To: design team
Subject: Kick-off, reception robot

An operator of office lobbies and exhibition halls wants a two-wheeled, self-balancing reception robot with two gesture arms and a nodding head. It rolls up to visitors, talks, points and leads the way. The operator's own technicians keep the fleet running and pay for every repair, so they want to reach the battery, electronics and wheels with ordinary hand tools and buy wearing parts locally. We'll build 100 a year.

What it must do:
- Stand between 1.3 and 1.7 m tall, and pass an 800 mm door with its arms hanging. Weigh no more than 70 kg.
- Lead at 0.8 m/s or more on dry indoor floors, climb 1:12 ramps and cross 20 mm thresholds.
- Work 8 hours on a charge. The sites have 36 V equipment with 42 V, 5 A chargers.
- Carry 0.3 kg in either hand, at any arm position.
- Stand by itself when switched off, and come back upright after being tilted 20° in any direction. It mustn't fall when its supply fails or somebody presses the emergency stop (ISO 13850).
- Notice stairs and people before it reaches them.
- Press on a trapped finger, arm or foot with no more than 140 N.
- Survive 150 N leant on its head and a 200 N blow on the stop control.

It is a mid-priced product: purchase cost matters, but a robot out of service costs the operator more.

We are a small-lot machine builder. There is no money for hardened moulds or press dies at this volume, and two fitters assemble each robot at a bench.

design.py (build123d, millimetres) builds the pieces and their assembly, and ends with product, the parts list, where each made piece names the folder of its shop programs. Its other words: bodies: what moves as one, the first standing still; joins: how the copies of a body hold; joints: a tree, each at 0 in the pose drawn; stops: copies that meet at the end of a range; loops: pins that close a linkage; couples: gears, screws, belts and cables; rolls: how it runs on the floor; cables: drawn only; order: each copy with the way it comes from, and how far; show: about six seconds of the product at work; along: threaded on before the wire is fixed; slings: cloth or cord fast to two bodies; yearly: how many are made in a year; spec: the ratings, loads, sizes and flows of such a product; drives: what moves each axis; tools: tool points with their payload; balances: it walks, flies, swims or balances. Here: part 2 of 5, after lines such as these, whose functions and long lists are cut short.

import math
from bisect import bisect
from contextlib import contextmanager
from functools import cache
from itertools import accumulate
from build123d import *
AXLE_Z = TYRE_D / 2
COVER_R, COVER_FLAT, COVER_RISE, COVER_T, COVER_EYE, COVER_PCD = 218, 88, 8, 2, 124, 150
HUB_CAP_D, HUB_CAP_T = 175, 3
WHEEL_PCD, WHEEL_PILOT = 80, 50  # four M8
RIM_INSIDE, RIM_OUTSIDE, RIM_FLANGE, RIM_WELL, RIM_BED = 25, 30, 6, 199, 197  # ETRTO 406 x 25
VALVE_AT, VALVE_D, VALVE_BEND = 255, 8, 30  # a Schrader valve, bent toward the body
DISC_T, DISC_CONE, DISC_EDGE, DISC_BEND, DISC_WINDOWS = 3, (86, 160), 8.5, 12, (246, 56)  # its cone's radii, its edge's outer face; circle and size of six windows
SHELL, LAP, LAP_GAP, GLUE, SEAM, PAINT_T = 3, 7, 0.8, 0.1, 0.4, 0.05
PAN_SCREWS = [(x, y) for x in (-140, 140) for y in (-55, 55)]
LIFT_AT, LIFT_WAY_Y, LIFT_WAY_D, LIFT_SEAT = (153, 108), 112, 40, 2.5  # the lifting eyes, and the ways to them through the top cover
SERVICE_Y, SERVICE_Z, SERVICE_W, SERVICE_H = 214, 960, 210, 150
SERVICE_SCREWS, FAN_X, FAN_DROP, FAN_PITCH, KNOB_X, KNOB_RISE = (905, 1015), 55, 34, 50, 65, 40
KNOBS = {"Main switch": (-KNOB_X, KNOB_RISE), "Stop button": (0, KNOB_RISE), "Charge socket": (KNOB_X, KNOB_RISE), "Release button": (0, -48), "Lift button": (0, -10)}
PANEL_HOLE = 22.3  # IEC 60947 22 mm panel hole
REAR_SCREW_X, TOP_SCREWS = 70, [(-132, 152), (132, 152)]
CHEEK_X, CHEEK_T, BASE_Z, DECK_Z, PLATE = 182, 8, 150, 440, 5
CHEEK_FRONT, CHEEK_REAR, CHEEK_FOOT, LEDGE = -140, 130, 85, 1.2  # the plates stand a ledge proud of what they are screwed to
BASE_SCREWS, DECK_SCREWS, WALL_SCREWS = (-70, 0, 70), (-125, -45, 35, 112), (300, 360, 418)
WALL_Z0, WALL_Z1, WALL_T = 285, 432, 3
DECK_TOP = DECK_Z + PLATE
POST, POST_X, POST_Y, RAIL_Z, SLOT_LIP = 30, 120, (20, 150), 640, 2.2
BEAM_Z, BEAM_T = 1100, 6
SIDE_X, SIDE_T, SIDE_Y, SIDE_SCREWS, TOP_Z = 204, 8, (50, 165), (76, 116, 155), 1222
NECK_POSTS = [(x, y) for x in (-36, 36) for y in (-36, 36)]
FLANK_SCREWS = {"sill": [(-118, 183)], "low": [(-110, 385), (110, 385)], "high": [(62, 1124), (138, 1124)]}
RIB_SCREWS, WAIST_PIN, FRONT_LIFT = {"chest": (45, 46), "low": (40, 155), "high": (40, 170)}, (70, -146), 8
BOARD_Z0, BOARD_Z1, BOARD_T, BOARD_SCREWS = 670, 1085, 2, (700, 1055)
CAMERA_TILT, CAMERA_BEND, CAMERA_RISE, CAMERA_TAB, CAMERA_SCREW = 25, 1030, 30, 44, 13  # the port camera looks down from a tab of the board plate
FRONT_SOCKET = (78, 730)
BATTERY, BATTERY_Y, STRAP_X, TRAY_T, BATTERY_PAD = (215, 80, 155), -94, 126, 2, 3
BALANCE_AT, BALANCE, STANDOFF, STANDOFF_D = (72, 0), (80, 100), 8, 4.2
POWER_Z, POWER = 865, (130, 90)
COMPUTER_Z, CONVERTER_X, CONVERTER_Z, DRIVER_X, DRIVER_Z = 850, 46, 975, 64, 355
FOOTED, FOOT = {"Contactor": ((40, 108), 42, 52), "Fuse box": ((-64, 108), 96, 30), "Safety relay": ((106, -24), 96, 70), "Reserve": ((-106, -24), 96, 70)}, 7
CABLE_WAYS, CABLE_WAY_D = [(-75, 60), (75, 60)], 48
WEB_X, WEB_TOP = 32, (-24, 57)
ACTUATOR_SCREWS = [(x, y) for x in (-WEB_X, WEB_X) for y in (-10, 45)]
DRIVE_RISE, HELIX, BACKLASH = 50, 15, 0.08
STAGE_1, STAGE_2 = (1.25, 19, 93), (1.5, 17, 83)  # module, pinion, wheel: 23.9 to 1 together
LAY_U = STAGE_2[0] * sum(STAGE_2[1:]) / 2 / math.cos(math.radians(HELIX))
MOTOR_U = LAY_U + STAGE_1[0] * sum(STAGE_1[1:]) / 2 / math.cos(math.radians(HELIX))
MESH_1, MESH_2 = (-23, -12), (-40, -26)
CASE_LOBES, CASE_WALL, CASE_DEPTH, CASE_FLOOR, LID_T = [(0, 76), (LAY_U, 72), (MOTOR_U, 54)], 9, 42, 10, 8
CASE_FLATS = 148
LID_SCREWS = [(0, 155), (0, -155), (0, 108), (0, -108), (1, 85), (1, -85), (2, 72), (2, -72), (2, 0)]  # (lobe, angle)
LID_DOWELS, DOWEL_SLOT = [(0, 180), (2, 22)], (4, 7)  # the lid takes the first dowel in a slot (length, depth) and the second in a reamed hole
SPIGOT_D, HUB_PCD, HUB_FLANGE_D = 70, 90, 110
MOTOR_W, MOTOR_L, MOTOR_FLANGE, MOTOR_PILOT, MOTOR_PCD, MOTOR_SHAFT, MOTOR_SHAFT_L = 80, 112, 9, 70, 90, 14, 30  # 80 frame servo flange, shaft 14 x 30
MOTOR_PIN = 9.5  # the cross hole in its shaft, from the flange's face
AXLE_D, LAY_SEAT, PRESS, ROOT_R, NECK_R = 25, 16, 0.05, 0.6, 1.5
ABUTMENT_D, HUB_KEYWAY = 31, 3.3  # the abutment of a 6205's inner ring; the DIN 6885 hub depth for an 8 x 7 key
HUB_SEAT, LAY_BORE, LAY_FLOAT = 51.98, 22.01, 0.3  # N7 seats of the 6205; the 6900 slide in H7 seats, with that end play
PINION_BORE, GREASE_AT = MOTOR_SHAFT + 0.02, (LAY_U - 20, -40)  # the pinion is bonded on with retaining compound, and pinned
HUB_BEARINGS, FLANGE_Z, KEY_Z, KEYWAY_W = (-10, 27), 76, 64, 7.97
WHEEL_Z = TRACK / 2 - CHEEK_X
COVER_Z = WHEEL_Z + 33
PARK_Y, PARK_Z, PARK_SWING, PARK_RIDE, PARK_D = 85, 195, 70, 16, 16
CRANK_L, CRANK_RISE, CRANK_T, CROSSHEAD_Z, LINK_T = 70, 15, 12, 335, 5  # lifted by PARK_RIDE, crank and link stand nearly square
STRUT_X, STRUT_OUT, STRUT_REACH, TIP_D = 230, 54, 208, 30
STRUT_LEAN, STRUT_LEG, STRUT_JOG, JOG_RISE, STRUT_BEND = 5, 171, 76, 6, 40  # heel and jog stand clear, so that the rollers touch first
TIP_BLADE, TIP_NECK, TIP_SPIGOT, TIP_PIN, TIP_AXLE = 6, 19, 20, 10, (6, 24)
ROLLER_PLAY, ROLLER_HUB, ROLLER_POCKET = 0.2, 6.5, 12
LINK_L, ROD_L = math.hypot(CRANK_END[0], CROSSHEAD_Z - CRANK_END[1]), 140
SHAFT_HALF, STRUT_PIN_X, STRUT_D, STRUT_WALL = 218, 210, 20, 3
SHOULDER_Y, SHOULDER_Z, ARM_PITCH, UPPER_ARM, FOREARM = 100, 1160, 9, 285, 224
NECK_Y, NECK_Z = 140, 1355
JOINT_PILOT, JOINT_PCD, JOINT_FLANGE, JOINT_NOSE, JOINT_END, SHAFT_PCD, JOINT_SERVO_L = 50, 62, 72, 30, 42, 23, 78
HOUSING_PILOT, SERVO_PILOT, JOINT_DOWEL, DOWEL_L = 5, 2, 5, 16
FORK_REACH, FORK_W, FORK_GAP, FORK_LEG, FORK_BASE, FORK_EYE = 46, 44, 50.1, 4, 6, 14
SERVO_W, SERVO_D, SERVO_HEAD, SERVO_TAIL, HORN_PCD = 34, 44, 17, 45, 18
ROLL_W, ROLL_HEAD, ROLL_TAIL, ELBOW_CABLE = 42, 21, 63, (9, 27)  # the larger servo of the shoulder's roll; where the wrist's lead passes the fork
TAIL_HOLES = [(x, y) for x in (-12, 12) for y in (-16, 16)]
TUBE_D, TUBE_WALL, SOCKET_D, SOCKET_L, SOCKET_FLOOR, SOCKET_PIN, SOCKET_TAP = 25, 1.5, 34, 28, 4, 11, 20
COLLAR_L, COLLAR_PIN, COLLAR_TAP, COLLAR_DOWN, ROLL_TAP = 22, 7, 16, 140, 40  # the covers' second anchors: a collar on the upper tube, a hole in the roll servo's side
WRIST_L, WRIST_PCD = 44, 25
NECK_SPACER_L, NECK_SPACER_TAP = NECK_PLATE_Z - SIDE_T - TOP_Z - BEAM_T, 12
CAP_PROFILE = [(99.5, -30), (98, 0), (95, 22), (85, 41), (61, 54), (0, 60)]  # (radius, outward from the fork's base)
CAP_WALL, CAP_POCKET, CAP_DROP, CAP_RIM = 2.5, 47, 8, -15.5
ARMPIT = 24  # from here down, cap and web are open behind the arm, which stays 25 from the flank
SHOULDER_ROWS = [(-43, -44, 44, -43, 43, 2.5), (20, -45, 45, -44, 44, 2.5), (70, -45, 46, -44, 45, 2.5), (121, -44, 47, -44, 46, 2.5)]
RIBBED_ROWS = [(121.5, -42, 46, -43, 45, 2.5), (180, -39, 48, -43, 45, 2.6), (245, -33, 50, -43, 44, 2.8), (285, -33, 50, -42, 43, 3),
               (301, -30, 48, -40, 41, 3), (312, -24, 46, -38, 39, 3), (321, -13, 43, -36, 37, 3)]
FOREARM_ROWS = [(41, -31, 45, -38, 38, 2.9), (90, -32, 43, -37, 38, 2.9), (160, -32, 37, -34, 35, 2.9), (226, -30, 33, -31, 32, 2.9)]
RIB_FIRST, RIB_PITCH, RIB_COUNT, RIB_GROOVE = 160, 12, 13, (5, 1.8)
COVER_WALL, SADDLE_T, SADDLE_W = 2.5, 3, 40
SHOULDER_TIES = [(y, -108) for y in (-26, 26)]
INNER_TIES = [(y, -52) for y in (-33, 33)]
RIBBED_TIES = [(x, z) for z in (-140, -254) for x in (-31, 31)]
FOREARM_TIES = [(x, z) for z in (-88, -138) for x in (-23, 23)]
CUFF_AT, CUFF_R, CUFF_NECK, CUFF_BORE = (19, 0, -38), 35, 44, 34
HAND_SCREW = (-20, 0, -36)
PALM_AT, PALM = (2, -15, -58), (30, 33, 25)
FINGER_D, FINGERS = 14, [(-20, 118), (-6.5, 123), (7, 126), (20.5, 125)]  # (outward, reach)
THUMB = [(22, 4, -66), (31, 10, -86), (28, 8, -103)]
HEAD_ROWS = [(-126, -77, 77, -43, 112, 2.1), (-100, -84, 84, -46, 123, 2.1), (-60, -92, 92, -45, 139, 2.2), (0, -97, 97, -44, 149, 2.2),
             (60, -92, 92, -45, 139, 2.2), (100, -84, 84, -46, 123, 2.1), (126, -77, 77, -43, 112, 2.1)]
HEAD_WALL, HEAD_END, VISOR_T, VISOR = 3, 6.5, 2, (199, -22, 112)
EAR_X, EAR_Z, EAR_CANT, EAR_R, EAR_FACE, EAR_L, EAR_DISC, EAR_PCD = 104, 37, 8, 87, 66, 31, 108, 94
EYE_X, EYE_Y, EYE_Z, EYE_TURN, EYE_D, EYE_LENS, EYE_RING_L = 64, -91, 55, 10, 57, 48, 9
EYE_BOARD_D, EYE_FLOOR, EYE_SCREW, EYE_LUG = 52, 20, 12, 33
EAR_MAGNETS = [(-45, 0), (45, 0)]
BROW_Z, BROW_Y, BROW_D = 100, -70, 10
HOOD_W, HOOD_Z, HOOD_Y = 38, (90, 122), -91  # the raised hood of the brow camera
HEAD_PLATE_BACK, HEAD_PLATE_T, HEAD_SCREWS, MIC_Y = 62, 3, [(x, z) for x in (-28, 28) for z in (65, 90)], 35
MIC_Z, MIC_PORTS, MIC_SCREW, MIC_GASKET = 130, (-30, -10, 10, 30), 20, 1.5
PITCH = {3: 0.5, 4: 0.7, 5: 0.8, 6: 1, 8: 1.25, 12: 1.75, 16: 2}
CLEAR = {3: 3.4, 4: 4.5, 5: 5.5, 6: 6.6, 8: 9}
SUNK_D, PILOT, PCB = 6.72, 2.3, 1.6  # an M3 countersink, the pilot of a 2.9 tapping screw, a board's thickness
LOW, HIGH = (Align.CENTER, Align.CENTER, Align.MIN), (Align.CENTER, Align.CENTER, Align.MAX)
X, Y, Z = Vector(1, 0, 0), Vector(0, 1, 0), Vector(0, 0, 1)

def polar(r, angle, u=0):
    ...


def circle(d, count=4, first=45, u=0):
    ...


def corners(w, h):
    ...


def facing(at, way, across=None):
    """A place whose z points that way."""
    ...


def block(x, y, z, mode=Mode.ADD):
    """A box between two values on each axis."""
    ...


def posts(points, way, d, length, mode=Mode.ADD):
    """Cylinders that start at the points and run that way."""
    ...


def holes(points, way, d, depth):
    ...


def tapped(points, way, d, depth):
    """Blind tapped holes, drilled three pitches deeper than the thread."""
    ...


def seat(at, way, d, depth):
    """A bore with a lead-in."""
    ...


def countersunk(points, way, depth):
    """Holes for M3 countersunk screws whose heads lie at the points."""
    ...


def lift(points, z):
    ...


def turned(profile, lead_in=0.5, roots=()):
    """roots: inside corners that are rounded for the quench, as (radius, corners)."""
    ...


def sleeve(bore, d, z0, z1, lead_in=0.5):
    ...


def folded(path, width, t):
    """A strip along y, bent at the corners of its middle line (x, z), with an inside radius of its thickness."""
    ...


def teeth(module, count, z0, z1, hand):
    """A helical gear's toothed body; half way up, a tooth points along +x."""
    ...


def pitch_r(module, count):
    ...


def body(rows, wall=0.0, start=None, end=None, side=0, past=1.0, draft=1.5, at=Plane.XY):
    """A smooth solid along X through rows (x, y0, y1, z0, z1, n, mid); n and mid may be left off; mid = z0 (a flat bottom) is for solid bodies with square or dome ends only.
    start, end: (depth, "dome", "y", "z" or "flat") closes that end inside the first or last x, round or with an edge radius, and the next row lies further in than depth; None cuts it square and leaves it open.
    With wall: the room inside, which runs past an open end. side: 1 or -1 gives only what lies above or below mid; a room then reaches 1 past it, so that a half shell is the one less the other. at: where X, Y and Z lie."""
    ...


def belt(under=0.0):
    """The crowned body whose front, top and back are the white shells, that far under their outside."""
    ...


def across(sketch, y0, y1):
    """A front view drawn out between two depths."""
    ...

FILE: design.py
@cache
def make_service_panel():
    """It carries the stop button, the switch, the charge socket, the brakes' release, the struts' lift and two fans"""
    face = POST_X - POST / 2
    with BuildPart() as panel:
        with BuildSketch(Plane.XZ.offset(-SERVICE_Y)):
            with Locations((0, SERVICE_Z)):
                RectangleRounded(SERVICE_W + 8, SERVICE_H + 8, 16)
        extrude(amount=-50)
        add(belt(SHELL + 0.5), mode=Mode.INTERSECT)
        with BuildSketch(Plane.XZ.offset(-SERVICE_Y - 4)):
            with Locations((0, SERVICE_Z)):
                RectangleRounded(SERVICE_W + 2, SERVICE_H + 2, 13)
        extrude(amount=-50, mode=Mode.SUBTRACT)
        for s in (-1, 1):
            for z in SERVICE_SCREWS:
                block((s * face, s * (face - 8)), (POST_Y[1] - 9, SERVICE_Y + 3), (z - 12, z + 12))
        knobs = SERVICE_Z + KNOB_RISE
        for s in (-1, 1):  # two ribs and their ends take a blow on the stop button
            block((-face, face), (SERVICE_Y - 16, SERVICE_Y + 3), (knobs + s * 22, knobs + s * 27))
            block((s * face, s * (face - 8)), (SERVICE_Y - 24, SERVICE_Y + 3), (knobs - 27, knobs + 27))
        holes([(-face, POST_Y[1], z) for z in SERVICE_SCREWS], X, CLEAR[5], 2 * face)
        holes([(x, SERVICE_Y, SERVICE_Z + z) for x, z in KNOBS.values()], Y, PANEL_HOLE, 4)
        with BuildSketch(Plane.XZ.offset(-SERVICE_Y)):
            with Locations(*[(s * FAN_X, SERVICE_Z - FAN_DROP) for s in (-1, 1)]):
                with GridLocations(1, 7, 1, 7):
                    SlotOverall(42, 4)
                with Locations(*corners(FAN_PITCH, FAN_PITCH)):
                    Circle(CLEAR[4] / 2)
        extrude(amount=-4, mode=Mode.SUBTRACT)
    return panel.part


# ---------------------------------------------------------------- arm covers and hands
DOWN_ARM = Plane(origin=(0, 0, 0), x_dir=(0, 0, -1), z_dir=(1, 0, 0))


def cover_half(outside, room, way, heads=(), points=(), anchors=(), saddles=()):
    """The half of a cover that lies that way. heads, points: the ties whose screws start or end in it. anchors: where it is screwed to the frame, and the
    frame's half width there. saddles: where a web of it sits on the frame, and takes a push from any side to it without bending a post."""
    heads, points = ([way.cross(Z) * -u + Z * z for u, z in ties] for ties in (heads, points))
    with BuildPart(mode=Mode.PRIVATE) as hollow:
        add(room)
        for starts, d in (([p - way for p in heads], 9.5), ([p - way for p in points], 7.5), ([way * 10 + Z * z for z, _ in anchors], 11)):
            if starts:
                posts(starts, way, d, 70, Mode.SUBTRACT)
        for z, half_ in saddles:
            with Locations(facing(Z * z - way, way, Z)):
                Box(SADDLE_T, SADDLE_W if half_ == SOCKET_D / 2 else SERVO_D + 8, 70, align=LOW, mode=Mode.SUBTRACT)
    with BuildPart(mode=Mode.PRIVATE) as half:
        add(outside)
        add(hollow.part, mode=Mode.SUBTRACT)
        with Locations(facing((0, 0, 0), way)):
            Box(800, 800, 100, align=LOW, mode=Mode.INTERSECT)
        for starts, d, depth in ((heads, 3.3, 9), (points, PILOT, 9), ([Z * z for z, _ in anchors], CLEAR[3], 30),
                                 ([p + way * 3 for p in heads] + [way * (half_ + 4) + Z * z for z, half_ in anchors], 6.5, 70)):
            if starts:
                holes(starts, way, d, depth)
        for z, half_ in anchors or saddles:
            play = 0.02 if anchors else 0.15
            with Locations((0, 0, z)):
                if half_ == SOCKET_D / 2:
                    Cylinder(half_ + play, 12, mode=Mode.SUBTRACT)
                else:
                    Box(2 * (half_ + play), SERVO_D + 0.3, 12, mode=Mode.SUBTRACT)
    return half.part


SHOULDER_ANCHORS = [(-ROLL_TAIL - SOCKET_TAP, SOCKET_D / 2), (-ROLL_TAP, ROLL_W / 2)]
RIBBED_ANCHORS = [(z, SOCKET_D / 2) for z in (SERVO_TAIL + SOCKET_TAP - UPPER_ARM, -COLLAR_DOWN)]
FOREARM_ANCHORS = [(z, SOCKET_D / 2) for z in (-FORK_REACH - SOCKET_TAP, WRIST_L + SOCKET_TAP - FOREARM)]


def shoulder_half(way, **screwed):
    ends = dict(start=(40, "dome"), at=DOWN_ARM, draft=0)
    with BuildPart() as half:
        add(cover_half(body(SHOULDER_ROWS, **ends), body(SHOULDER_ROWS, COVER_WALL, **ends), way, saddles=SHOULDER_ANCHORS, **screwed))
        with BuildSketch(Plane.XZ):  # the fork's way through the roll
            Polygon((0, 0), polar(90, 80), polar(90, 150), polar(90, 215), align=None)
        extrude(amount=FORK_GAP / 2 + FORK_LEG + 1.5, both=True, mode=Mode.SUBTRACT)
    return half.part


@cache
def make_outer_arm_cover():
    return shoulder_half(X, heads=SHOULDER_TIES, points=INNER_TIES)


@cache
def make_inner_arm_cover():
    return shoulder_half(-X, heads=INNER_TIES, points=SHOULDER_TIES, anchors=SHOULDER_ANCHORS)


@cache
def ribbed_body():
    ends, (width, depth) = dict(end=(4, "flat"), at=DOWN_ARM, draft=0), RIB_GROOVE
    with BuildPart(mode=Mode.PRIVATE) as grooves:
        with Locations(*[(0, 0, -RIB_FIRST - k * RIB_PITCH) for k in range(RIB_COUNT)]):
            Box(120, 130, width)
        add(body(RIBBED_ROWS, depth, **ends), mode=Mode.SUBTRACT)
    return body(RIBBED_ROWS, **ends).cut(grooves.part), body(RIBBED_ROWS, depth + 1.8, at=DOWN_ARM, draft=0, end=(5, "flat"))


def ribbed_half(way, **screwed):
    with BuildPart() as half:
        add(cover_half(*ribbed_body(), way, saddles=RIBBED_ANCHORS, **screwed))
        legs = [(s * (FORK_GAP + FORK_LEG) / 2, FORK_LEG / 2 + 0.8, 130) for s in (-1, 1)]
        for x, half_, first in legs + [(ELBOW_CABLE[0], 3, 190)]:  # slots for the fork's legs and the cable
            with BuildSketch(Plane.YZ.offset(x)):
                with Locations((0, -UPPER_ARM)):
                    Polygon((0, 0), polar(99, first), polar(99, 220), polar(99, 308), align=None)
            extrude(amount=half_, both=True, mode=Mode.SUBTRACT)
    return half.part


@cache
def make_rear_ribbed_cover():
    return ribbed_half(Y, heads=RIBBED_TIES, anchors=RIBBED_ANCHORS)


@cache
def make_front_ribbed_cover():
    return ribbed_half(-Y, points=RIBBED_TIES)


def forearm_half(way, **screwed):
    ends = dict(start=(7, "flat"), end=(8, "flat"), at=DOWN_ARM, draft=0)
    with BuildPart() as half:
        add(cover_half(body(FOREARM_ROWS, **ends), body(FOREARM_ROWS, COVER_WALL, **ends), way, **screwed))
        block((-FORK_GAP / 2 - 5, FORK_GAP / 2 + 5), (-FORK_W / 2 - 1, FORK_W / 2 + 1), (-FORK_REACH - 1, -30), Mode.SUBTRACT)
        x, y = ELBOW_CABLE
        block((x - 3, x + 3), (FORK_W / 2, y + 3), (-FORK_REACH - 1, -30), Mode.SUBTRACT)  # the lead is laid in here
        holes([(0, 0, -FOREARM + 4)], -Z, CUFF_NECK + 2, 10)
    return half.part


@cache
def make_rear_forearm_cover():
    return forearm_half(Y, heads=FOREARM_TIES, anchors=FOREARM_ANCHORS)


@cache
def make_front_forearm_cover():
    return forearm_half(-Y, points=FOREARM_TIES)


def cap_bowl(under=0.0):
    """The shoulder cap's body, that far under its outside, and deeper than its rim; its x points down the arm."""
    line = Edge.make_spline([(r, z, 0) for r, z in CAP_PROFILE], [(-0.04, 1, 0), (-1, 0, 0)])
    with BuildPart(mode=Mode.PRIVATE) as bowl:
        with BuildSketch(Plane((CAP_DROP, 0, 0), X, -Y)) as half:
            with BuildLine():
                rim = Spline(*[line @ (k / 16) + (Z * under).cross(line % (k / 16)) for k in range(17)], tangents=((-0.04, 1), (-1, 0)))
                Polyline(rim @ 1, (0, (rim @ 0).Y), rim @ 0)
            make_face()
        revolve(half.sketch, Axis((CAP_DROP, 0, 0), Z))
    return bowl.part


def cap_window():
    with BuildSketch() as window:
        with Locations((60, 0)):
            RectangleRounded(120 + 2 * CAP_POCKET, 2 * CAP_POCKET, 38)
    return window.sketch


@cache
def make_shoulder_cap():
    """A bowl that turns with the arm."""
    with BuildPart() as cap:
        add(cap_bowl())
        add(cap_bowl(CAP_WALL), mode=Mode.SUBTRACT)
        block((-120, 120), (-120, 120), (CAP_RIM, -50), Mode.SUBTRACT)
        extrude(cap_window(), 70, both=True, mode=Mode.SUBTRACT)
    return cap.part


@cache
def make_cap_web():
    """Bonded into the cap, and screwed to the fork"""
    with BuildPart() as web:
        posts([(CAP_DROP, 0, 0)], -Z, 2 * (CAP_PROFILE[1][0] - CAP_WALL - GLUE), SHELL)
        holes([(0, 0, 0)], -Z, SOCKET_D, SHELL)
        holes(lift(TAIL_HOLES, 0), -Z, CLEAR[3], SHELL)
        with BuildSketch(), Locations((ARMPIT + 60, 0)):
            RectangleRounded(120, 2 * CAP_POCKET, 12)
        extrude(amount=-SHELL, mode=Mode.SUBTRACT)
    return web.part


@cache
def make_cuff():
    with BuildPart(mode=Mode.PRIVATE) as room:
        with Locations(Pos(CUFF_AT) * Rot(0, 0, 180)):
            Sphere(CUFF_R - COVER_WALL)
        holes([(0, 0, 0)], -Z, CUFF_BORE + 2 * COVER_WALL, 90)
    with BuildPart() as cuff:
        with Locations(Pos(CUFF_AT) * Rot(0, 0, 180)):
            Sphere(CUFF_R)
        posts([(0, 0, 0)], -Z, CUFF_NECK, 50)
        add(room.part, mode=Mode.SUBTRACT)
        holes([(0, 0, -4)], -Z, CUFF_BORE, 90)
        holes([(0, 0, z) for z in (-24, -52)], X, 5, CUFF_NECK / 2 + 2)  # drains
        holes(lift(circle(WRIST_PCD), 0), -Z, CLEAR[3], 4)
        holes([HAND_SCREW], X, 3.3, 4)
        holes([HAND_SCREW], -X, 6.5, 4)
    return cuff.part


def hand(side):
    with BuildPart() as hand_:
        add(Solid.make_sphere(1).transform_geometry(Matrix([[PALM[0], 0, 0, PALM_AT[0]], [0, PALM[1], 0, PALM_AT[1]], [0, 0, PALM[2], PALM_AT[2]], [0, 0, 0, 1]])))
        r = FINGER_D / 2
        for joints in [[(x * 0.9, -19, -62), (x, -25, -90), (x, -20, 18 - reach), (x, -5, r - reach)] for x, reach in FINGERS] + [THUMB]:
            for a, b in zip(joints, joints[1:]):
                posts([a], Vector(b) - Vector(a), FINGER_D - 1.4, (Vector(b) - Vector(a)).length)
                with Locations(facing(b, Vector(b) - Vector(a))):
                    Sphere(r - 0.4)
        with Locations(CUFF_AT):
            Sphere(CUFF_R + GLUE, mode=Mode.SUBTRACT)
        holes([CUFF_AT], Z, 2 * (CUFF_R + GLUE) - 0.02, 40)
        holes([(0, 0, 0)], -Z, CUFF_NECK + 2 * GLUE, 50 + GLUE)
        posts([(0, 0, -30)], -Z, CUFF_BORE - 0.3, 44)  # spigot
        holes([(0, 0, -30)], -Z, CUFF_BORE - 15, 34)
        holes([HAND_SCREW], X, PILOT, 12)
        if side < 0:
            mirror(about=Plane.YZ, mode=Mode.REPLACE)
    return hand_.part


@cache
def make_left_hand():
    return hand(1)


@cache
def make_right_hand():
    return hand(-1)


# ---------------------------------------------------------------- head
def ear_at(side):
    return facing((side * EAR_X, 0, EAR_Z), (side * math.cos(math.radians(EAR_CANT)), 0, -math.sin(math.radians(EAR_CANT))), Y)


def eye_at(side):
    return facing((side * EYE_X, EYE_Y, EYE_Z), (*polar(1, side * EYE_TURN - 90), 0), Z)


@cache
def skull(under=0.0, end=0.0):
    """The head between its ears, that far under its outside."""
    with BuildPart(mode=Mode.PRIVATE) as head:
        add(body(HEAD_ROWS, under, draft=0))
        with Locations(*[ear_at(s) * Pos(0, 0, -end) for s in (-1, 1)]):
            Box(300, 300, 60, align=LOW, mode=Mode.SUBTRACT)
    return head.part


def visor_outline(grow=0.0):
    width, low, high = VISOR
    with BuildSketch(Plane.XZ) as outline:
        Polygon((6 - width / 2 - grow, low - grow), (width / 2 - 6 + grow, low - grow), (width / 2 + grow, high + grow), (-width / 2 - grow, high + grow), align=None)
        fillet(outline.vertices(), 14 + grow)
    return outline.sketch


def hood_outline(grow=0.0):
    with BuildSketch(Plane.XZ) as outline:
        with Locations((0, sum(HOOD_Z) / 2)):
            RectangleRounded(HOOD_W + 2 * grow, HOOD_Z[1] - HOOD_Z[0] + 2 * grow, 9 + grow)
    return outline.sketch


def head_half(side, room):
    with BuildPart(mode=Mode.PRIVATE) as half:
        add(skull())
        add(room, mode=Mode.SUBTRACT)
        block((-200, 200), (side * GLUE, side * 200), (-100, 200), Mode.INTERSECT)
        with BuildSketch():  # the neck's way
            RectangleRounded(FORK_GAP + 2 * FORK_LEG + 6, 82, 4)
        extrude(amount=-60, mode=Mode.SUBTRACT)
        for ear in map(ear_at, (-1, 1)):
            holes([ear.position], -ear.z_axis.direction, EAR_PCD - 16, HEAD_END + 1)
            holes([(ear * Pos(p)).position for p in circle(EAR_PCD)], -ear.z_axis.direction, PILOT, HEAD_END + 1)
    return half.part


@cache
def make_head_front():
    with BuildPart(mode=Mode.PRIVATE) as room:
        add(skull(VISOR_T + 1.5, HEAD_END))
        with Locations(*[eye_at(s) * Pos(0, 0, 5) for s in (-1, 1)]):
            Cylinder(EYE_D / 2 + 2.5, EYE_FLOOR + 5, align=HIGH, mode=Mode.SUBTRACT)
            with Locations((-EYE_LUG, 0), (EYE_LUG, 0)):
                Cylinder(4.5, EYE_FLOOR + 5, align=HIGH, mode=Mode.SUBTRACT)
        block((-18, 18), (-120, BROW_Y), (BROW_Z - 9, BROW_Z + 9), Mode.SUBTRACT)
    with BuildPart(mode=Mode.PRIVATE) as rebate:
        add(across(visor_outline(0.2), -150, -20))
        add(body(HEAD_ROWS, VISOR_T + GLUE, draft=0), mode=Mode.SUBTRACT)
    with BuildPart(mode=Mode.PRIVATE) as hood:
        add(across(hood_outline(), HOOD_Y, -50))
        fillet(hood.faces().sort_by(Axis.Y)[0].edges(), 4)
        add(skull(VISOR_T + 0.8), mode=Mode.SUBTRACT)
    with BuildPart() as front:
        add(head_half(-1, room.part))
        add(rebate.part, mode=Mode.SUBTRACT)
        add(hood.part)
        for eye in map(eye_at, (-1, 1)):
            inward, spot = -eye.z_axis.direction, lambda x, z: (eye * Pos(x, 0, z)).position
            holes([spot(0, 8)], inward, EYE_D + 2 * GLUE, 8 + EYE_RING_L)
            holes([spot(0, 0)], inward, EYE_BOARD_D + 1, EYE_FLOOR + 1)
            holes([spot(s * EYE_LUG, -EYE_FLOOR) for s in (-1, 1)], -inward, PILOT, 7.5)
        holes([(0, BROW_Y, BROW_Z)], -Y, BROW_D + 0.5, 40)
        holes([(s * 13, BROW_Y, BROW_Z) for s in (-1, 1)], -Y, PILOT, 8)
    return front.part


@cache
def make_head_back():
    seats = [(x, HEAD_PLATE_BACK, z) for x, z in HEAD_SCREWS]
    with BuildPart(mode=Mode.PRIVATE) as room:
        add(skull(HEAD_WALL, HEAD_END))
        posts(seats, Y, 14, 60, Mode.SUBTRACT)
        block((-36, 36), (MIC_Y - 10, MIC_Y + 10), (MIC_Z, 160), Mode.SUBTRACT)
    with BuildPart() as back:
        add(head_half(1, room.part))
        holes(seats, Y, 5, 9)
        holes([(x, MIC_Y, MIC_Z) for x in MIC_PORTS], Z, 2.5, 30)  # a duct for each microphone
        holes(both([(MIC_SCREW, MIC_Y, MIC_Z)]), Z, PILOT, 9)
        posts(both([(MIC_SCREW, MIC_Y, MIC_Z)]), -Z, 6.5, MIC_GASKET - 0.5)  # the array is screwed against these, and squeezes its gasket by a third
        holes(both([(MIC_SCREW, MIC_Y, MIC_Z)]), -Z, PILOT, MIC_GASKET)
    return back.part


@cache
def make_eye_carrier():
    """It brings the eye board into its socket from behind"""
    with BuildPart() as carrier:
        with BuildSketch():
            Circle(EYE_D / 2)
            SlotCenterToCenter(2 * EYE_LUG, 10)
        extrude(amount=-3)
        posts(lift(circle(2 * EYE_SCREW, 2, 0), 0), -Z, 7, 9)
        holes(lift(circle(2 * EYE_SCREW, 2, 0), 0), -Z, PILOT, 9)
        holes(lift(circle(2 * EYE_LUG, 2, 0), 0), -Z, 3.3, 3)
        holes([(0, 0, 0)], -Z, 15, 3)
    return carrier.part


@cache
def make_visor():
    with BuildPart() as visor:
        add(across(visor_outline(), -150, -20))
        add(body(HEAD_ROWS, draft=0), mode=Mode.INTERSECT)
        add(body(HEAD_ROWS, VISOR_T, draft=0), mode=Mode.SUBTRACT)
        with Locations(*map(eye_at, (-1, 1))):
            Cylinder(EYE_D / 2 + 0.2, 30, mode=Mode.SUBTRACT)
        add(across(hood_outline(0.3), -150, -20), mode=Mode.SUBTRACT)
    return visor.part


@cache
def make_ear():
    floor = EAR_L - 3
    with BuildPart() as ear:
        with BuildSketch(Plane.XZ):
            with BuildLine():
                Spline((EAR_R, 0), (EAR_R - 3, 11), (EAR_FACE + 7, EAR_L - 4), (EAR_FACE - 6, EAR_L), tangents=((0, 1), (-1, 0)))
                Polyline((EAR_FACE - 6, EAR_L), (EAR_DISC / 2 + 0.2, EAR_L), (EAR_DISC / 2 + 0.2, floor), (36, floor), (36, floor - 2.5), (EAR_FACE, floor - 2.5))
                Spline((EAR_FACE, floor - 2.5), (EAR_R - 6, 10), (EAR_R - 3, 0))
                Line((EAR_R - 3, 0), (EAR_R, 0))
            make_face()
        revolve(axis=Axis.Z)
        posts(lift(circle(EAR_PCD), 0), Z, 10, floor - 1)
        posts(lift(EAR_MAGNETS, floor), -Z, 15, 8.5)
        holes(lift(EAR_MAGNETS, floor), -Z, 10.3, 6.05)
        holes(lift(circle(EAR_PCD), 0), Z, 3.3, 3)
        holes(lift(circle(EAR_PCD), 3), Z, 6.5, EAR_L)
    return ear.part


def lens(d, edge, rise):
    """A disc with a spherical face."""
    with BuildPart() as disc:
        with BuildSketch(Plane.XZ):
            with BuildLine():
                Polyline((0, edge + rise), (0, 0), (d / 2, 0), (d / 2, edge))
                TangentArc((0, edge + rise), (d / 2, edge), tangent=(1, 0))
            make_face()
        revolve(axis=Axis.Z)
    return disc.part


@cache
def make_ear_disc():
    return lens(EAR_DISC, 2.5, 1.5)


@cache
def make_eye_lens():
    return lens(EYE_LENS, 3, 1.5)


@cache
def make_eye_ring():
    """A light guide over the eye board's lamps."""
    with BuildPart() as guide:
        r = EYE_LENS / 2 + GLUE
        turned([(r - 4, -EYE_RING_L), (EYE_D / 2, -EYE_RING_L), (EYE_D / 2, 0), (r, 0), (r, -4), (r - 4, -4)], 0.3)
    return guide.part


# ---------------------------------------------------------------- wheels and their covers
DISC_HUB = FLANGE_Z - WHEEL_Z + DISC_T
SPACER_D, SPACER_L, SPACER_TAP = 10, COVER_Z - WHEEL_Z - DISC_HUB, 9


def disc_face(under=0.0, edge=RIM_BED - GLUE):
    """The half section of the wheel's outer face, or of what lies that far under it."""
    (r0, r1), lean = DISC_CONE, under * math.tan(math.atan2(DISC_EDGE - DISC_HUB, DISC_CONE[1] - DISC_CONE[0]) / 2)
    hub, foot, crest, rim = (WHEEL_PILOT / 2, DISC_HUB - under), (r0 + lean, DISC_HUB - under), (r1 + lean, DISC_EDGE - under), (edge, DISC_EDGE - under)
    middle = (Vector(foot) + Vector(crest)) / 2
    return FilletPolyline(hub, foot, middle, radius=DISC_BEND + under, mode=Mode.PRIVATE) + FilletPolyline(middle, crest, rim, radius=DISC_BEND + DISC_T - under, mode=Mode.PRIVATE)


@cache
def make_wheel():
    """A spun disc. In a jig that centres the rim on its pilot, it is TIG welded into the rim by twelve 30 mm stitches. Its z = 0 is the tyre's middle plane."""
    with BuildPart() as wheel:
        with BuildSketch(Plane.XZ):
            with BuildLine():
                add([disc_face(), disc_face(DISC_T)])
                for r, z in ((WHEEL_PILOT / 2, DISC_HUB), (RIM_BED - GLUE, DISC_EDGE)):
                    Line((r, z), (r, z - DISC_T))
            make_face()
        revolve(axis=Axis.Z)
        holes(lift(circle(WHEEL_PCD), DISC_HUB), -Z, CLEAR[8], DISC_T)
        holes(lift(circle(COVER_PCD, 3, 0), DISC_HUB), -Z, CLEAR[3], DISC_T)
        holes(lift(circle(DISC_WINDOWS[0], 6, VALVE_AT + 30), DISC_EDGE + 1), -Z, DISC_WINDOWS[1], 30)
    return wheel.part


@cache
def make_cover_spacer():
    with BuildPart() as spacer:
        turned([(0, 0), (SPACER_D / 2, 0), (SPACER_D / 2, SPACER_L), (0, SPACER_L)])
        for z, way in ((0, Z), (SPACER_L, -Z)):
            tapped([Z * z], way, 3, SPACER_TAP)
    return spacer.part


def cover_dish(under=0.0, r=COVER_R):
    """The wheel cover's body: flat in the middle, then an arc; z = 0 is the inside of the flat."""
    sweep = ((COVER_R - COVER_FLAT) ** 2 + COVER_RISE ** 2) / (2 * COVER_RISE)
    edge = COVER_T - sweep + math.sqrt((sweep - under) ** 2 - (r - COVER_FLAT) ** 2)
    with BuildPart(mode=Mode.PRIVATE) as disc:
        with BuildSketch(Plane.XZ):
            with BuildLine():
                Polyline((r, edge), (r, -30), (0, -30), (0, COVER_T - under), (COVER_FLAT, COVER_T - under))
                TangentArc((COVER_FLAT, COVER_T - under), (r, edge), tangent=(1, 0))
            make_face()
        revolve(axis=Axis.Z)
    return disc.part


@cache
def make_wheel_cover():
    with BuildPart() as cover:
        add(cover_dish())
        add(cover_dish(COVER_T, COVER_R + 5), mode=Mode.SUBTRACT)
        holes([(0, 0, 0)], Z, COVER_EYE, COVER_T)
        holes(lift(circle(COVER_PCD, 3, 0), 0), Z, CLEAR[3], COVER_T)
    return cover.part


@cache
def make_hub_cap():
    with BuildPart() as cap:
        r = HUB_CAP_D / 2
        turned([(0, 0), (r, 0), (r, 1), (r - 5, HUB_CAP_T), (0, HUB_CAP_T)], 0)
        with BuildSketch() as windows:
            Circle(COVER_EYE / 2 - 3)
            Circle(14, mode=Mode.SUBTRACT)
            with PolarLocations(COVER_EYE / 4, 3):
                Rectangle(COVER_EYE / 2, 18, mode=Mode.SUBTRACT)
            fillet(windows.vertices(), 4)
        extrude(amount=HUB_CAP_T, mode=Mode.SUBTRACT)
        countersunk(lift(circle(COVER_PCD, 3, 0), HUB_CAP_T), -Z, HUB_CAP_T)
    return cap.part


# ---------------------------------------------------------------- chassis and frame
def both(points):
    """The points and their mirror images across x = 0."""
    return [(s * x, *rest) for x, *rest in points for s in (1, -1)]


def drive_at(side):
    return facing((side * CHEEK_X, 0, AXLE_Z), X * side, (0, *polar(1, 180 - DRIVE_RISE)))


CHEEK_MID, SIDE_MID = CHEEK_X + CHEEK_T / 2, SIDE_X + SIDE_T / 2
POSTS = both([(POST_X, y) for y in POST_Y])
BALANCE_HOLES, POWER_HOLES = corners(BALANCE[0] - 10, BALANCE[1] - 10), corners(POWER[0] - 10, POWER[1] - 10)
DECK_FEET = [(x + s * (length / 2 + FOOT), y) for (x, y), length, _ in FOOTED.values() for s in (-1, 1)]
DRIVER_SCREWS = both([(DRIVER_X + k * 42, DRIVER_Z + k * 25) for k in (-1, 1)])
COMPUTER_SCREWS = [(x, COMPUTER_Z + z) for x, z in corners(150, 150)]
CONVERTER_SCREWS = both([(CONVERTER_X + k * 28, CONVERTER_Z) for k in (-1, 1)])


@cache
def make_cheek():
    with BuildPart() as cheek:
        with BuildSketch(Plane.YZ) as outline:
            Polygon((-CHEEK_FOOT, BASE_Z), (CHEEK_FOOT, BASE_Z), (CHEEK_REAR, PARK_Z - 12), (CHEEK_REAR, DECK_Z), (CHEEK_FRONT, DECK_Z), (CHEEK_FRONT, PARK_Z - 6), align=None)
            fillet(outline.vertices(), 4)
            with Locations((0, AXLE_Z)):
                Circle(SPIGOT_D / 2, mode=Mode.SUBTRACT)
                with Locations(*circle(HUB_PCD, first=45 - DRIVE_RISE)):
                    Circle(CLEAR[8] / 2, mode=Mode.SUBTRACT)
            with Locations((0, 368)):
                SlotOverall(170, 76, mode=Mode.SUBTRACT)
        extrude(amount=CHEEK_T)
        holes([(0, s * PARK_Y, PARK_Z) for s in (-1, 1)], X, 20, CHEEK_T)
        holes([(0, y, z) for y, z in FLANK_SCREWS["sill"] + FLANK_SCREWS["low"]], X, 3, CHEEK_T)
        tapped([(CHEEK_T / 2, y, BASE_Z) for y in BASE_SCREWS], Z, 4, 11)
        tapped([(CHEEK_T / 2, y, DECK_Z) for y in DECK_SCREWS], -Z, 4, 11)
        tapped([(CHEEK_T / 2, CHEEK_REAR, z) for z in WALL_SCREWS], -Y, 4, 11)
    return cheek.part


@cache
def make_web():
    """It steadies both cross shafts beside their cranks, and leads the links' pull back into the actuator's foot."""
    foot = PARK_Y + 18
    with BuildPart() as web:
        with BuildSketch(Plane.YZ) as outline:
            Polygon((-foot, PARK_Z - 17), (foot, PARK_Z - 17), (foot, PARK_Z + 5), (WEB_TOP[1], DECK_Z), (WEB_TOP[0], DECK_Z), (-foot, PARK_Z + 5), align=None)
            Polygon((-80, PARK_Z + 17), (80, PARK_Z + 17), (44, DECK_Z - 25), (-13, DECK_Z - 25), align=None, mode=Mode.SUBTRACT)
            fillet(outline.vertices(), 6)
        extrude(amount=CHEEK_T)
        holes([(0, s * PARK_Y, PARK_Z) for s in (-1, 1)], X, PARK_D + 0.5, CHEEK_T)
        tapped([(CHEEK_T / 2, y, DECK_Z) for x, y in ACTUATOR_SCREWS if x > 0], -Z, 4, 12)
    return web.part


@cache
def make_base_plate():
    with BuildPart() as plate:
        with BuildSketch():
            RectangleRounded(2 * (CHEEK_X + CHEEK_T + LEDGE), 2 * CHEEK_FOOT - 4, 5)
            RectangleRounded(52, 136, 8, mode=Mode.SUBTRACT)  # the cranks swing through it
            with Locations((-82, 0)):
                RectangleRounded(70, 110, 15, mode=Mode.SUBTRACT)
        extrude(amount=PLATE)
        holes(both([(CHEEK_MID, y, 0) for y in BASE_SCREWS]), Z, CLEAR[4], PLATE)
        holes(lift(PAN_SCREWS, 0), Z, 4, PLATE)
        holes([(BALANCE_AT[0] + x, BALANCE_AT[1] + y, 0) for x, y in BALANCE_HOLES], Z, 3, PLATE)
    return plate.part


@cache
def make_rear_wall():
    with BuildPart() as wall:
        with BuildSketch(Plane.XZ):
            with Locations((0, (WALL_Z0 + WALL_Z1) / 2)):
                RectangleRounded(2 * (CHEEK_X + CHEEK_T + LEDGE), WALL_Z1 - WALL_Z0, 5)
            with Locations(*both([(CHEEK_MID, z) for z in WALL_SCREWS]), *DRIVER_SCREWS):
                Circle(CLEAR[4] / 2, mode=Mode.SUBTRACT)
            with Locations(*both([(148, DRIVER_Z)])):
                SlotOverall(100, 36, rotation=90, mode=Mode.SUBTRACT)
        extrude(amount=-WALL_T)
    return wall.part

@cache
def make_deck():
    half, rear = CHEEK_X + CHEEK_T + LEDGE, POST_Y[1] + POST / 2
    with BuildPart() as deck:
        with BuildSketch() as outline:
            side = [(110, -156), (half, CHEEK_FRONT), (half, CHEEK_REAR), (140, rear)]
            Polygon(*side, *[(-x, y) for x, y in side[::-1]], align=None)
            fillet(outline.vertices(), 8)
            Circle(19, mode=Mode.SUBTRACT)
            with Locations(*CABLE_WAYS):
                Circle(CABLE_WAY_D / 2, mode=Mode.SUBTRACT)
            with Locations((0, BATTERY_Y)):
                SlotOverall(180, 56, mode=Mode.SUBTRACT)
        extrude(amount=PLATE)
        holes(both([(CHEEK_MID, y, 0) for y in DECK_SCREWS]) + lift(ACTUATOR_SCREWS, 0), Z, CLEAR[4], PLATE)
        holes(lift(both([WAIST_PIN]), 0), Z, 6, PLATE)
        holes(lift(POSTS, 0), Z, CLEAR[8], PLATE)
        holes(lift(both([(STRAP_X, BATTERY_Y)]), 0), Z, 5, PLATE)
        holes(lift(both([RIB_SCREWS["low"]]) + DECK_FEET, 0), Z, 4, PLATE)
    return deck.part


def profile_outline():
    """30 x 30 structural profile with four 8 mm slots."""
    h, slot = POST / 2, [(4.1, 0), (4.1, SLOT_LIP), (8.2, SLOT_LIP), (8.2, 5), (4, 9)]
    side = [(1 - h, -h)] + [(-u, d - h) for u, d in slot] + [(u, d - h) for u, d in slot[::-1]] + [(h - 1, -h)]
    return [tuple(Vector(p).rotate(Axis.Z, a))[:2] for a in (0, 90, 180, 270) for p in side]


def profile(length):
    with BuildSketch() as cut:
        Polygon(*profile_outline(), align=None)
        Circle(3.4, mode=Mode.SUBTRACT)
    extrude(cut.sketch, length)
    holes([(0, 0, 0), (0, 0, length - 20)], Z, 8, 20)


@cache
def make_post():
    with BuildPart() as post:
        profile(BEAM_Z - DECK_TOP)
        holes([(0, -POST / 2, RAIL_Z - DECK_TOP)], Y, 8.5, POST)
    return post.part


@cache
def make_rail():
    with BuildPart() as rail:
        profile(POST_Y[1] - POST_Y[0] - POST)
    return rail.part


@cache
def make_shoulder_beam():
    half, front = SIDE_X + SIDE_T + LEDGE, POST_Y[0] - POST / 2
    with BuildPart() as beam:
        with BuildSketch() as outline:
            side = [(140, front), (half, SIDE_Y[0]), (half, SIDE_Y[1] + 3), (140, 180)]
            Polygon(*side, *[(-x, y) for x, y in side[::-1]], align=None)
            fillet(outline.vertices(), 8)
            with Locations((0, SHOULDER_Y + 4)):
                RectangleRounded(196, 84, 20, mode=Mode.SUBTRACT)
        extrude(amount=BEAM_T)
        holes(lift(POSTS, 0), Z, CLEAR[8], BEAM_T)
        holes(both([(SIDE_MID, y, 0) for y in SIDE_SCREWS]), Z, CLEAR[4], BEAM_T)
        holes(lift(both([RIB_SCREWS["chest"]]), 0), Z, CLEAR[4], BEAM_T)
        holes(lift(both([RIB_SCREWS["high"]]), 0), Z, 4, BEAM_T)
    return beam.part


def joint_seat(dowel):
    Circle(JOINT_PILOT / 2, mode=Mode.SUBTRACT)
    with Locations(*circle(JOINT_PCD)):
        Circle(CLEAR[4] / 2, mode=Mode.SUBTRACT)
    with Locations(dowel):
        Circle(JOINT_DOWEL / 2, mode=Mode.SUBTRACT)


@cache
def make_side_plate():
    floor = BEAM_Z + BEAM_T
    with BuildPart() as plate:
        with BuildSketch(Plane.YZ):
            with Locations((sum(SIDE_Y) / 2, (floor + TOP_Z) / 2)):
                RectangleRounded(SIDE_Y[1] - SIDE_Y[0], TOP_Z - floor, 3)
            with Locations((SHOULDER_Y, SHOULDER_Z)):
                joint_seat((0, JOINT_PCD / 2))
        extrude(amount=SIDE_T)
        holes([(0, y, z) for y, z in FLANK_SCREWS["high"]], X, 3, SIDE_T)
        tapped([(SIDE_T / 2, y, floor) for y in SIDE_SCREWS], Z, 4, 10)
        tapped([(SIDE_T / 2, y, TOP_Z) for y in SIDE_SCREWS], -Z, 4, 10)
    return plate.part


@cache
def make_top_plate():
    half = SIDE_X + SIDE_T + LEDGE
    with BuildPart() as plate:
        with BuildSketch() as outline:
            side = [(half, SIDE_SCREWS[0] - 12), (half, SIDE_Y[1]), (50, NECK_Y + 50)]
            Polygon(*side, *[(-x, y) for x, y in side[::-1]], align=None)
            fillet(outline.vertices(), 6)
            with Locations((0, NECK_Y)):
                Circle(JOINT_FLANGE / 2 + 2, mode=Mode.SUBTRACT)
            with Locations(*both([(90, 98)])):
                SlotOverall(80, 32, mode=Mode.SUBTRACT)
            with Locations(*both([(85, 150)])):
                SlotOverall(66, 40, mode=Mode.SUBTRACT)
        extrude(amount=BEAM_T)
        holes(both([(SIDE_MID, y, 0) for y in SIDE_SCREWS]), Z, CLEAR[4], BEAM_T)
        holes([(x, NECK_Y + y, 0) for x, y in NECK_POSTS], Z, CLEAR[5], BEAM_T)
        holes(lift(TOP_SCREWS, 0), Z, 4, BEAM_T)
        holes(lift(both([LIFT_AT]), 0), Z, CLEAR[8], BEAM_T)
    return plate.part


@cache
def make_neck_plate():
    with BuildPart() as plate:
        with BuildSketch():
            RectangleRounded(90, 90, 9)
            joint_seat((-JOINT_PCD / 2, 0))
        extrude(amount=-SIDE_T)
        holes(lift(NECK_POSTS, 0), -Z, CLEAR[5], SIDE_T)
    return plate.part


@cache
def make_neck_spacer():
    with BuildPart() as spacer:
        sleeve(5 - PITCH[5], 12, 0, NECK_SPACER_L)
        holes([(0, 0, 0), (0, 0, NECK_SPACER_L - NECK_SPACER_TAP)], Z, 5, NECK_SPACER_TAP)
    return spacer.part


TAB_AT = Pos(0, -BOARD_T / 2, CAMERA_BEND) * Rot(90 + CAMERA_TILT, 0, 0)  # the tab's middle plane: y runs up it


def board_outline():
    """The board plate before its tab is bent."""
    with BuildSketch(Plane.XZ) as outline:
        with Locations((0, (BOARD_Z0 + BOARD_Z1) / 2)):
            RectangleRounded(2 * POST_X + POST, BOARD_Z1 - BOARD_Z0, 6)
        for points, d in ((both([(POST_X, z) for z in BOARD_SCREWS]), CLEAR[5]), (COMPUTER_SCREWS + CONVERTER_SCREWS + both([(CAMERA_SCREW, CAMERA_BEND + CAMERA_RISE)]), CLEAR[4]),
                          ([(x, POWER_Z + z) for x, z in POWER_HOLES], STANDOFF_D), ([FRONT_SOCKET], PANEL_HOLE)):
            with Locations(*points):
                Circle(d / 2, mode=Mode.SUBTRACT)
        with Locations((5, 715)):
            SlotOverall(96, 50, mode=Mode.SUBTRACT)
        with Locations(*both([(62, 1050)])):
            SlotOverall(60, 36, mode=Mode.SUBTRACT)
        with Locations(*both([(CAMERA_TAB / 2 + 1.5, BOARD_Z1)])):
            SlotCenterToCenter(2 * (BOARD_Z1 - CAMERA_BEND + 3), 3, rotation=90, mode=Mode.SUBTRACT)
    return outline.sketch


@cache
def make_board_plate():
    on_tab = lambda x, up: (TAB_AT * Pos(x, up, 0)).position
    with BuildPart() as plate:
        extrude(board_outline(), BOARD_T, dir=-Y)
        block((-CAMERA_TAB / 2, CAMERA_TAB / 2), (-BOARD_T, 0), (CAMERA_BEND - 2, BOARD_Z1), Mode.SUBTRACT)
        with BuildSketch(Plane.YZ):
            with BuildLine():
                FilletPolyline((-BOARD_T / 2, CAMERA_BEND - 2), *[tuple(on_tab(0, up))[1:] for up in (0, BOARD_Z1 - CAMERA_BEND)], radius=1.5 * BOARD_T)
            trace(line_width=BOARD_T)
        extrude(amount=CAMERA_TAB / 2, both=True)
        with Locations(TAB_AT), Locations(*both([(CAMERA_SCREW, CAMERA_RISE)])):
            Cylinder(CLEAR[4] / 2, BOARD_T, mode=Mode.SUBTRACT)
    return plate.part


TRAY_PATH = [(s * (BATTERY[1] + TRAY_T + 1) / 2, z) for s, z in ((-1, 22), (-1, TRAY_T / 2), (1, TRAY_T / 2), (1, 22))]
STRAP_PATH = [(s * x, z) for s in (-1, 1) for x, z in [(STRAP_X + 11, TRAY_T / 2), ((BATTERY[0] + TRAY_T + 1) / 2, TRAY_T / 2),
                                                       ((BATTERY[0] + TRAY_T + 1) / 2, BATTERY[2] + BATTERY_PAD + TRAY_T / 2)][::-s]]
HEAD_PLATE_PATH = [(-26, HEAD_PLATE_T / 2), (HEAD_PLATE_BACK - HEAD_PLATE_T / 2, HEAD_PLATE_T / 2), (HEAD_PLATE_BACK - HEAD_PLATE_T / 2, 54)]
TRAY_W, STRAP_W, HEAD_PLATE_W = 2 * STRAP_X + 24, 30, 80


@cache
def make_battery_tray():
    with BuildPart() as tray:
        folded(TRAY_PATH, TRAY_W, TRAY_T)
        holes([(0, s * STRAP_X, 0) for s in (-1, 1)], Z, CLEAR[5], TRAY_T)
    return tray.part


@cache
def make_battery_strap():
    with BuildPart() as strap:
        folded(STRAP_PATH, STRAP_W, TRAY_T)
        holes(both([(STRAP_X, 0, 0)]), Z, CLEAR[5], TRAY_T)
    return strap.part


@cache
def make_head_plate():
    with BuildPart() as plate:
        folded(HEAD_PLATE_PATH, HEAD_PLATE_W, HEAD_PLATE_T)
        holes(lift(TAIL_HOLES, 0), Z, CLEAR[3], HEAD_PLATE_T)
        holes([(HEAD_PLATE_BACK, y, z - SERVO_TAIL) for y, z in HEAD_SCREWS], -X, CLEAR[4], HEAD_PLATE_T)
    return plate.part


# ---------------------------------------------------------------- wheel drive
def lobes(inset=0):
    """The gear case's outline: three circles and their tangents."""
    with BuildSketch() as outline:
        for (u0, r0), (u1, r1) in zip(CASE_LOBES, CASE_LOBES[1:]):
            a = math.degrees(math.acos((r0 - r1) / (u1 - u0)))
            Polygon(polar(r0 - inset, -a, u0), polar(r1 - inset, -a, u1), polar(r1 - inset, a, u1), polar(r0 - inset, a, u0), align=None)
        for u, r in CASE_LOBES:
            with Locations((u, 0)):
                Circle(r - inset)
        Rectangle(600, CASE_FLATS, mode=Mode.INTERSECT)
    return outline.sketch


def on_wall(spots):
    return [polar(CASE_LOBES[k][1] - CASE_WALL / 2, angle, CASE_LOBES[k][0]) for k, angle in spots]


@cache
def make_gear_case():
    with BuildPart() as case:
        extrude(lobes(), -CASE_DEPTH)
        extrude(Pos(0, 0, -CASE_FLOOR) * lobes(CASE_WALL), -CASE_DEPTH, mode=Mode.SUBTRACT)
        seat((0, 0, 0), -Z, SPIGOT_D, CASE_FLOOR)
        seat((LAY_U, 0, -CASE_FLOOR), Z, LAY_BORE, 6 + LAY_FLOAT)
        holes([(LAY_U, 0, -CASE_FLOOR)], Z, 17, 6.6 + LAY_FLOAT)
        holes(lift(circle(HUB_PCD), 0), -Z, 8, CASE_FLOOR)
        tapped(lift(on_wall(LID_SCREWS), -CASE_DEPTH), Z, 4, 10)
        holes(lift(on_wall(LID_DOWELS), -CASE_DEPTH), Z, 3, 8)
    return case.part


@cache
def make_gear_lid():
    """Its joint and the motor's flange are laid in anaerobic sealant. The case takes 120 g of lithium EP grease, NLGI 1, by the nipple in this lid."""
    with BuildPart() as lid:
        extrude(lobes(), -LID_T)
        seat((MOTOR_U, 0, -LID_T), Z, MOTOR_PILOT, LID_T)
        seat((LAY_U, 0, 0), -Z, LAY_BORE, 6)
        holes([(LAY_U, 0, 0)], -Z, 17, 6.6)
        holes(lift(circle(MOTOR_PCD, u=MOTOR_U), 0), -Z, 5, LID_T)
        holes(lift(on_wall(LID_SCREWS), 0), -Z, CLEAR[4], LID_T)
        holes(lift(on_wall(LID_DOWELS[1:]), 0), -Z, 3, LID_T)
        with BuildSketch():
            with Locations(on_wall(LID_DOWELS)[0]):
                SlotOverall(DOWEL_SLOT[0], 3)
        extrude(amount=-DOWEL_SLOT[1], mode=Mode.SUBTRACT)
        holes([(*GREASE_AT, 0)], -Z, 6, LID_T)
    return lid.part


@cache
def make_bearing_hub():
    (inner, outer), bore, spigot, flange = HUB_BEARINGS, HUB_SEAT / 2, SPIGOT_D / 2 - 0.015, HUB_FLANGE_D / 2
    with BuildPart() as hub:
        turned([(bore, inner), (spigot, inner), (spigot, CHEEK_T), (flange, CHEEK_T), (flange, CHEEK_T + 12), (32, CHEEK_T + 12), (32, outer + 23), (bore, outer + 23),
                (bore, outer), (23.5, outer), (23.5, inner + 15), (bore, inner + 15)])
        holes(lift(circle(HUB_PCD), CHEEK_T), Z, CLEAR[8], 12)
    return hub.part


@cache
def make_wheel_shaft():
    r, (z0, z1), (inner, outer), end = AXLE_D / 2, MESH_2, HUB_BEARINGS, FLANGE_Z + 7
    with BuildPart() as shaft:
        turned([(0, z0), (r + PRESS / 2, z0), (r + PRESS / 2, z1), (ABUTMENT_D / 2, z1), (ABUTMENT_D / 2, inner), (r, inner), (r, outer + 15), (r - 0.015, outer + 16), (r - 0.015, end),
                (8, end), (8, end + 29), (0, end + 29)])  # M16 at its end, for a locknut at 80 N m
        with BuildSketch(Plane.YZ.offset(r - 4)):  # DIN 6885 keyway, 8 P9
            with Locations((0, KEY_Z)):
                SlotOverall(25, KEYWAY_W, rotation=90)
        extrude(amount=5, mode=Mode.SUBTRACT)
    return shaft.part


@cache
def make_bearing_spacer():
    with BuildPart() as spacer:
        sleeve(AXLE_D + 0.2, ABUTMENT_D, HUB_BEARINGS[0] + 15, HUB_BEARINGS[1])
    return spacer.part


@cache
def make_wheel_flange():
    r, start, pilot = AXLE_D / 2, HUB_BEARINGS[1] + 15, WHEEL_PILOT / 2 - 0.05
    with BuildPart() as flange:
        turned([(r, start), (17.5, start), (17.5, start + 10), (20, start + 10), (20, FLANGE_Z - 9), (49, FLANGE_Z - 9), (49, FLANGE_Z), (pilot, FLANGE_Z), (pilot, FLANGE_Z + 8), (r, FLANGE_Z + 8)])
        block((0, r + HUB_KEYWAY), (-4, 4), (start, FLANGE_Z + 8), Mode.SUBTRACT)
        holes(lift(circle(WHEEL_PCD), FLANGE_Z), -Z, 8, 9)
    return flange.part


def gear_wheel(stage, mesh, hand, bore, count, hole, shoulder):
    """shoulder: the side, 1 or -1, that is pressed against the shaft's shoulder and has the lead-in."""
    module, _, number = stage
    with BuildPart() as gear:
        add(teeth(module, number, *mesh, hand))
        seat((0, 0, mesh[shoulder > 0]), Z * -shoulder, bore, mesh[1] - mesh[0])
        holes(lift(circle(2 * round(0.6 * pitch_r(module, number)), count, 0), mesh[0]), Z, hole, mesh[1] - mesh[0])
    return gear.part


@cache
def make_output_gear():
    return gear_wheel(STAGE_2, MESH_2, 1, AXLE_D, 7, 25, 1)


@cache
def make_lay_gear():
    return gear_wheel(STAGE_1, MESH_1, -1, LAY_SEAT, 7, 25, -1)


LAY_TEETH, PINION_TEETH = (MESH_2[0] - 0.5, MESH_2[1] + 0.5), (MESH_1[0] - 0.5, MESH_1[1] + 0.5)
LAY_ROOTS, PINION_PIN = [(6.3, LAY_TEETH[0]), (10, LAY_TEETH[1]), (LAY_SEAT / 2 + PRESS * 0.4, MESH_1[0]), (6.3, MESH_1[1])], MOTOR_PIN - CASE_DEPTH - LID_T


def layshaft_profile(r):
    (z0, z1), seat_r = LAY_TEETH, (LAY_SEAT + PRESS * 0.8) / 2
    return [(0, -CASE_DEPTH - 6), (5, -CASE_DEPTH - 6), (5, -CASE_DEPTH), (6.3, -CASE_DEPTH), (6.3, z0), (r, z0), (r, z1), (10, z1), (10, MESH_1[0]), (seat_r, MESH_1[0]),
            (seat_r, MESH_1[1]), (6.3, MESH_1[1]), (6.3, -CASE_FLOOR), (5, -CASE_FLOOR), (5, 6 - CASE_FLOOR), (0, 6 - CASE_FLOOR)]


def pinion_profile(r):
    (z0, z1), mouth, bore = PINION_TEETH, -CASE_DEPTH - 4.5, PINION_BORE / 2
    return [(bore, mouth), (12, mouth), (12, mouth + 15), (9, mouth + 15), (9, z0), (r, z0), (r, z1), (bore, z1)]


@cache
def make_layshaft():
    with BuildPart() as shaft:
        turned(layshaft_profile(11), 0.3, [(ROOT_R, LAY_ROOTS)])
        add(teeth(*STAGE_2[:2], *LAY_TEETH, -1))
    return shaft.part


@cache
def make_motor_pinion():
    with BuildPart() as pinion:
        outline = pinion_profile(10.7)
        turned(outline, 0.15, [(NECK_R, outline[3:5])])
        add(teeth(*STAGE_1[:2], *PINION_TEETH, 1))
        seat((0, 0, outline[0][1]), Z, PINION_BORE, 40)
        holes([(-12, 0, PINION_PIN)], X, 4, 24)
    return pinion.part


# ---------------------------------------------------------------- parking gear
CRANK_AT = Pos(0, -PARK_Y, PARK_Z) * Rot(CRANK_RISE, 0, 0)
HUB_START = CHEEK_X + CHEEK_T + 2.3


@cache
def make_cross_shaft():
    with BuildPart() as shaft:
        posts([(-SHAFT_HALF, 0, 0)], X, PARK_D, 2 * SHAFT_HALF)
        way = Z.rotate(Axis.X, -STRUT_LEAN)
        holes([X * s * STRUT_PIN_X + way * PARK_D / 2 for s in (1, -1)], -way, 5, PARK_D)
        way = Z.rotate(Axis.X, CRANK_RISE)
        holes([X * CRANK_T / 2 + way * PARK_D / 2], -way, 6, PARK_D)
    return shaft.part


@cache
def make_shaft_bush():
    with BuildPart() as bush:
        r = PARK_D / 2 + 0.06
        turned([(r, -CHEEK_T), (10.04, -CHEEK_T), (10.04, 0), (13, 0), (13, 2), (r, 2)], 0.4)
    return bush.part


@cache
def make_crank():
    with BuildPart() as crank:
        with BuildSketch(Plane.YZ) as outline:
            Polygon((-16, -16), (10, -16), (CRANK_L + 9, -8), (CRANK_L + 9, 8), (10, 16), (-16, 16), align=None)
            fillet(outline.vertices(), 6)
        extrude(amount=CRANK_T)
        holes([(0, 0, 0)], X, PARK_D + 0.05, CRANK_T)
        holes([(0, CRANK_L, 0)], X, 6, CRANK_T)
        holes([(CRANK_T / 2, 0, 16)], -Z, 6, 32)
    return crank.part


@cache
def make_link():
    with BuildPart() as link:
        with BuildSketch():
            with Locations((LINK_L / 2, 0)):
                SlotCenterToCenter(LINK_L, 20)
        extrude(amount=LINK_T)
        holes([(0, 0, 0), (LINK_L, 0, 0)], Z, 8.05, LINK_T)
    return link.part


@cache
def make_strut_hub():
    r, cross = PARK_D / 2 + 0.025, STRUT_X - HUB_START
    with BuildPart() as hub:
        turned([(r, 0), (13, 0), (13, 11), (18, 11), (18, cross + 14), (r, cross + 14)])
        holes([(-18, 0, cross)], X, STRUT_D + 0.05, 36)
        holes([(-18, 0, STRUT_PIN_X - HUB_START)], X, 5, 36)
        holes([(0, -18, cross)], Y, 5, 36)
    return hub.part


def strut_line(side):
    """From the top of the leaning leg to the rollers' axle."""
    floor = TIP_D / 2 - PARK_Z
    foot = [Vector(side * STRUT_OUT, -STRUT_JOG, floor + JOG_RISE)] * abs(side) + [Vector(side * STRUT_OUT, -STRUT_REACH, floor)]
    return [Z * 18, Z * -STRUT_LEG, *(p.rotate(Axis.X, STRUT_LEAN) for p in foot)]


def tip_at(side):
    """The middle of the rollers' axle, which lies along x; z points away from the tube."""
    *_, knee, axle = strut_line(side)
    return facing(axle, axle - knee, X)


def strut_path(side):
    return [tuple(p) for p in (*strut_line(side)[:-1], (tip_at(side) * Pos(0, 0, -TIP_NECK)).position)]


def strut(side):
    with BuildPart() as tube:
        with BuildLine() as path:
            FilletPolyline(*strut_path(side), radius=STRUT_BEND)
        with BuildSketch(Plane.XY.offset(18)):
            Circle(STRUT_D / 2)
            Circle(STRUT_D / 2 - STRUT_WALL, mode=Mode.SUBTRACT)
        sweep(path=path.line)
        holes([(0, -STRUT_D / 2, 0)], Y, 5, STRUT_D)
        holes([(tip_at(side) * Pos(-STRUT_D / 2, 0, -TIP_NECK - TIP_PIN)).position], X, 3, STRUT_D)
    return tube.part


@cache
def make_left_strut():
    return strut(1)


@cache
def make_right_strut():
    return strut(-1)


@cache
def make_rear_strut():
    return strut(0)


def tip_blank():
    r, spigot = STRUT_D / 2, STRUT_D / 2 - STRUT_WALL - 0.15
    return [(0, -TIP_NECK - TIP_SPIGOT), (spigot, -TIP_NECK - TIP_SPIGOT), (spigot, -TIP_NECK), (r, -TIP_NECK), (r, 4), (4, r), (0, r)]


@cache
def make_strut_tip():
    """Bonded and pinned into the tube; its blade carries the axle between the two rollers."""
    with BuildPart() as tip:
        turned(tip_blank())
        for s in (-1, 1):
            block((s * TIP_BLADE / 2, s * STRUT_D), (-STRUT_D, STRUT_D), (-TIP_D / 2 - 1, STRUT_D), Mode.SUBTRACT)
        holes([(-STRUT_D / 2, 0, 0)], X, TIP_AXLE[0], STRUT_D)
        holes([(-STRUT_D / 2, 0, -TIP_NECK - TIP_PIN)], X, 3, STRUT_D)
    return tip.part


@cache
def make_roller():
    """Half of a strut's ball. It rolls, so that neither a push nor a sudden stop trips the robot over its struts."""
    r, bore, pocket, pole = TIP_D / 2, TIP_AXLE[0] / 2 + 0.05, ROLLER_POCKET / 2, 10.5
    with BuildPart() as roller:
        with BuildSketch(Plane.XZ):
            with BuildLine():
                Polyline((pocket + 1, pole), (pocket, pole), (pocket, ROLLER_HUB), (bore, ROLLER_HUB), (bore, 0), (r, 0), (r, 1))
                TangentArc((r, 1), (pocket + 1, pole), tangent=(0, 1))
            make_face()
        revolve(axis=Axis.Z)
    return roller.part
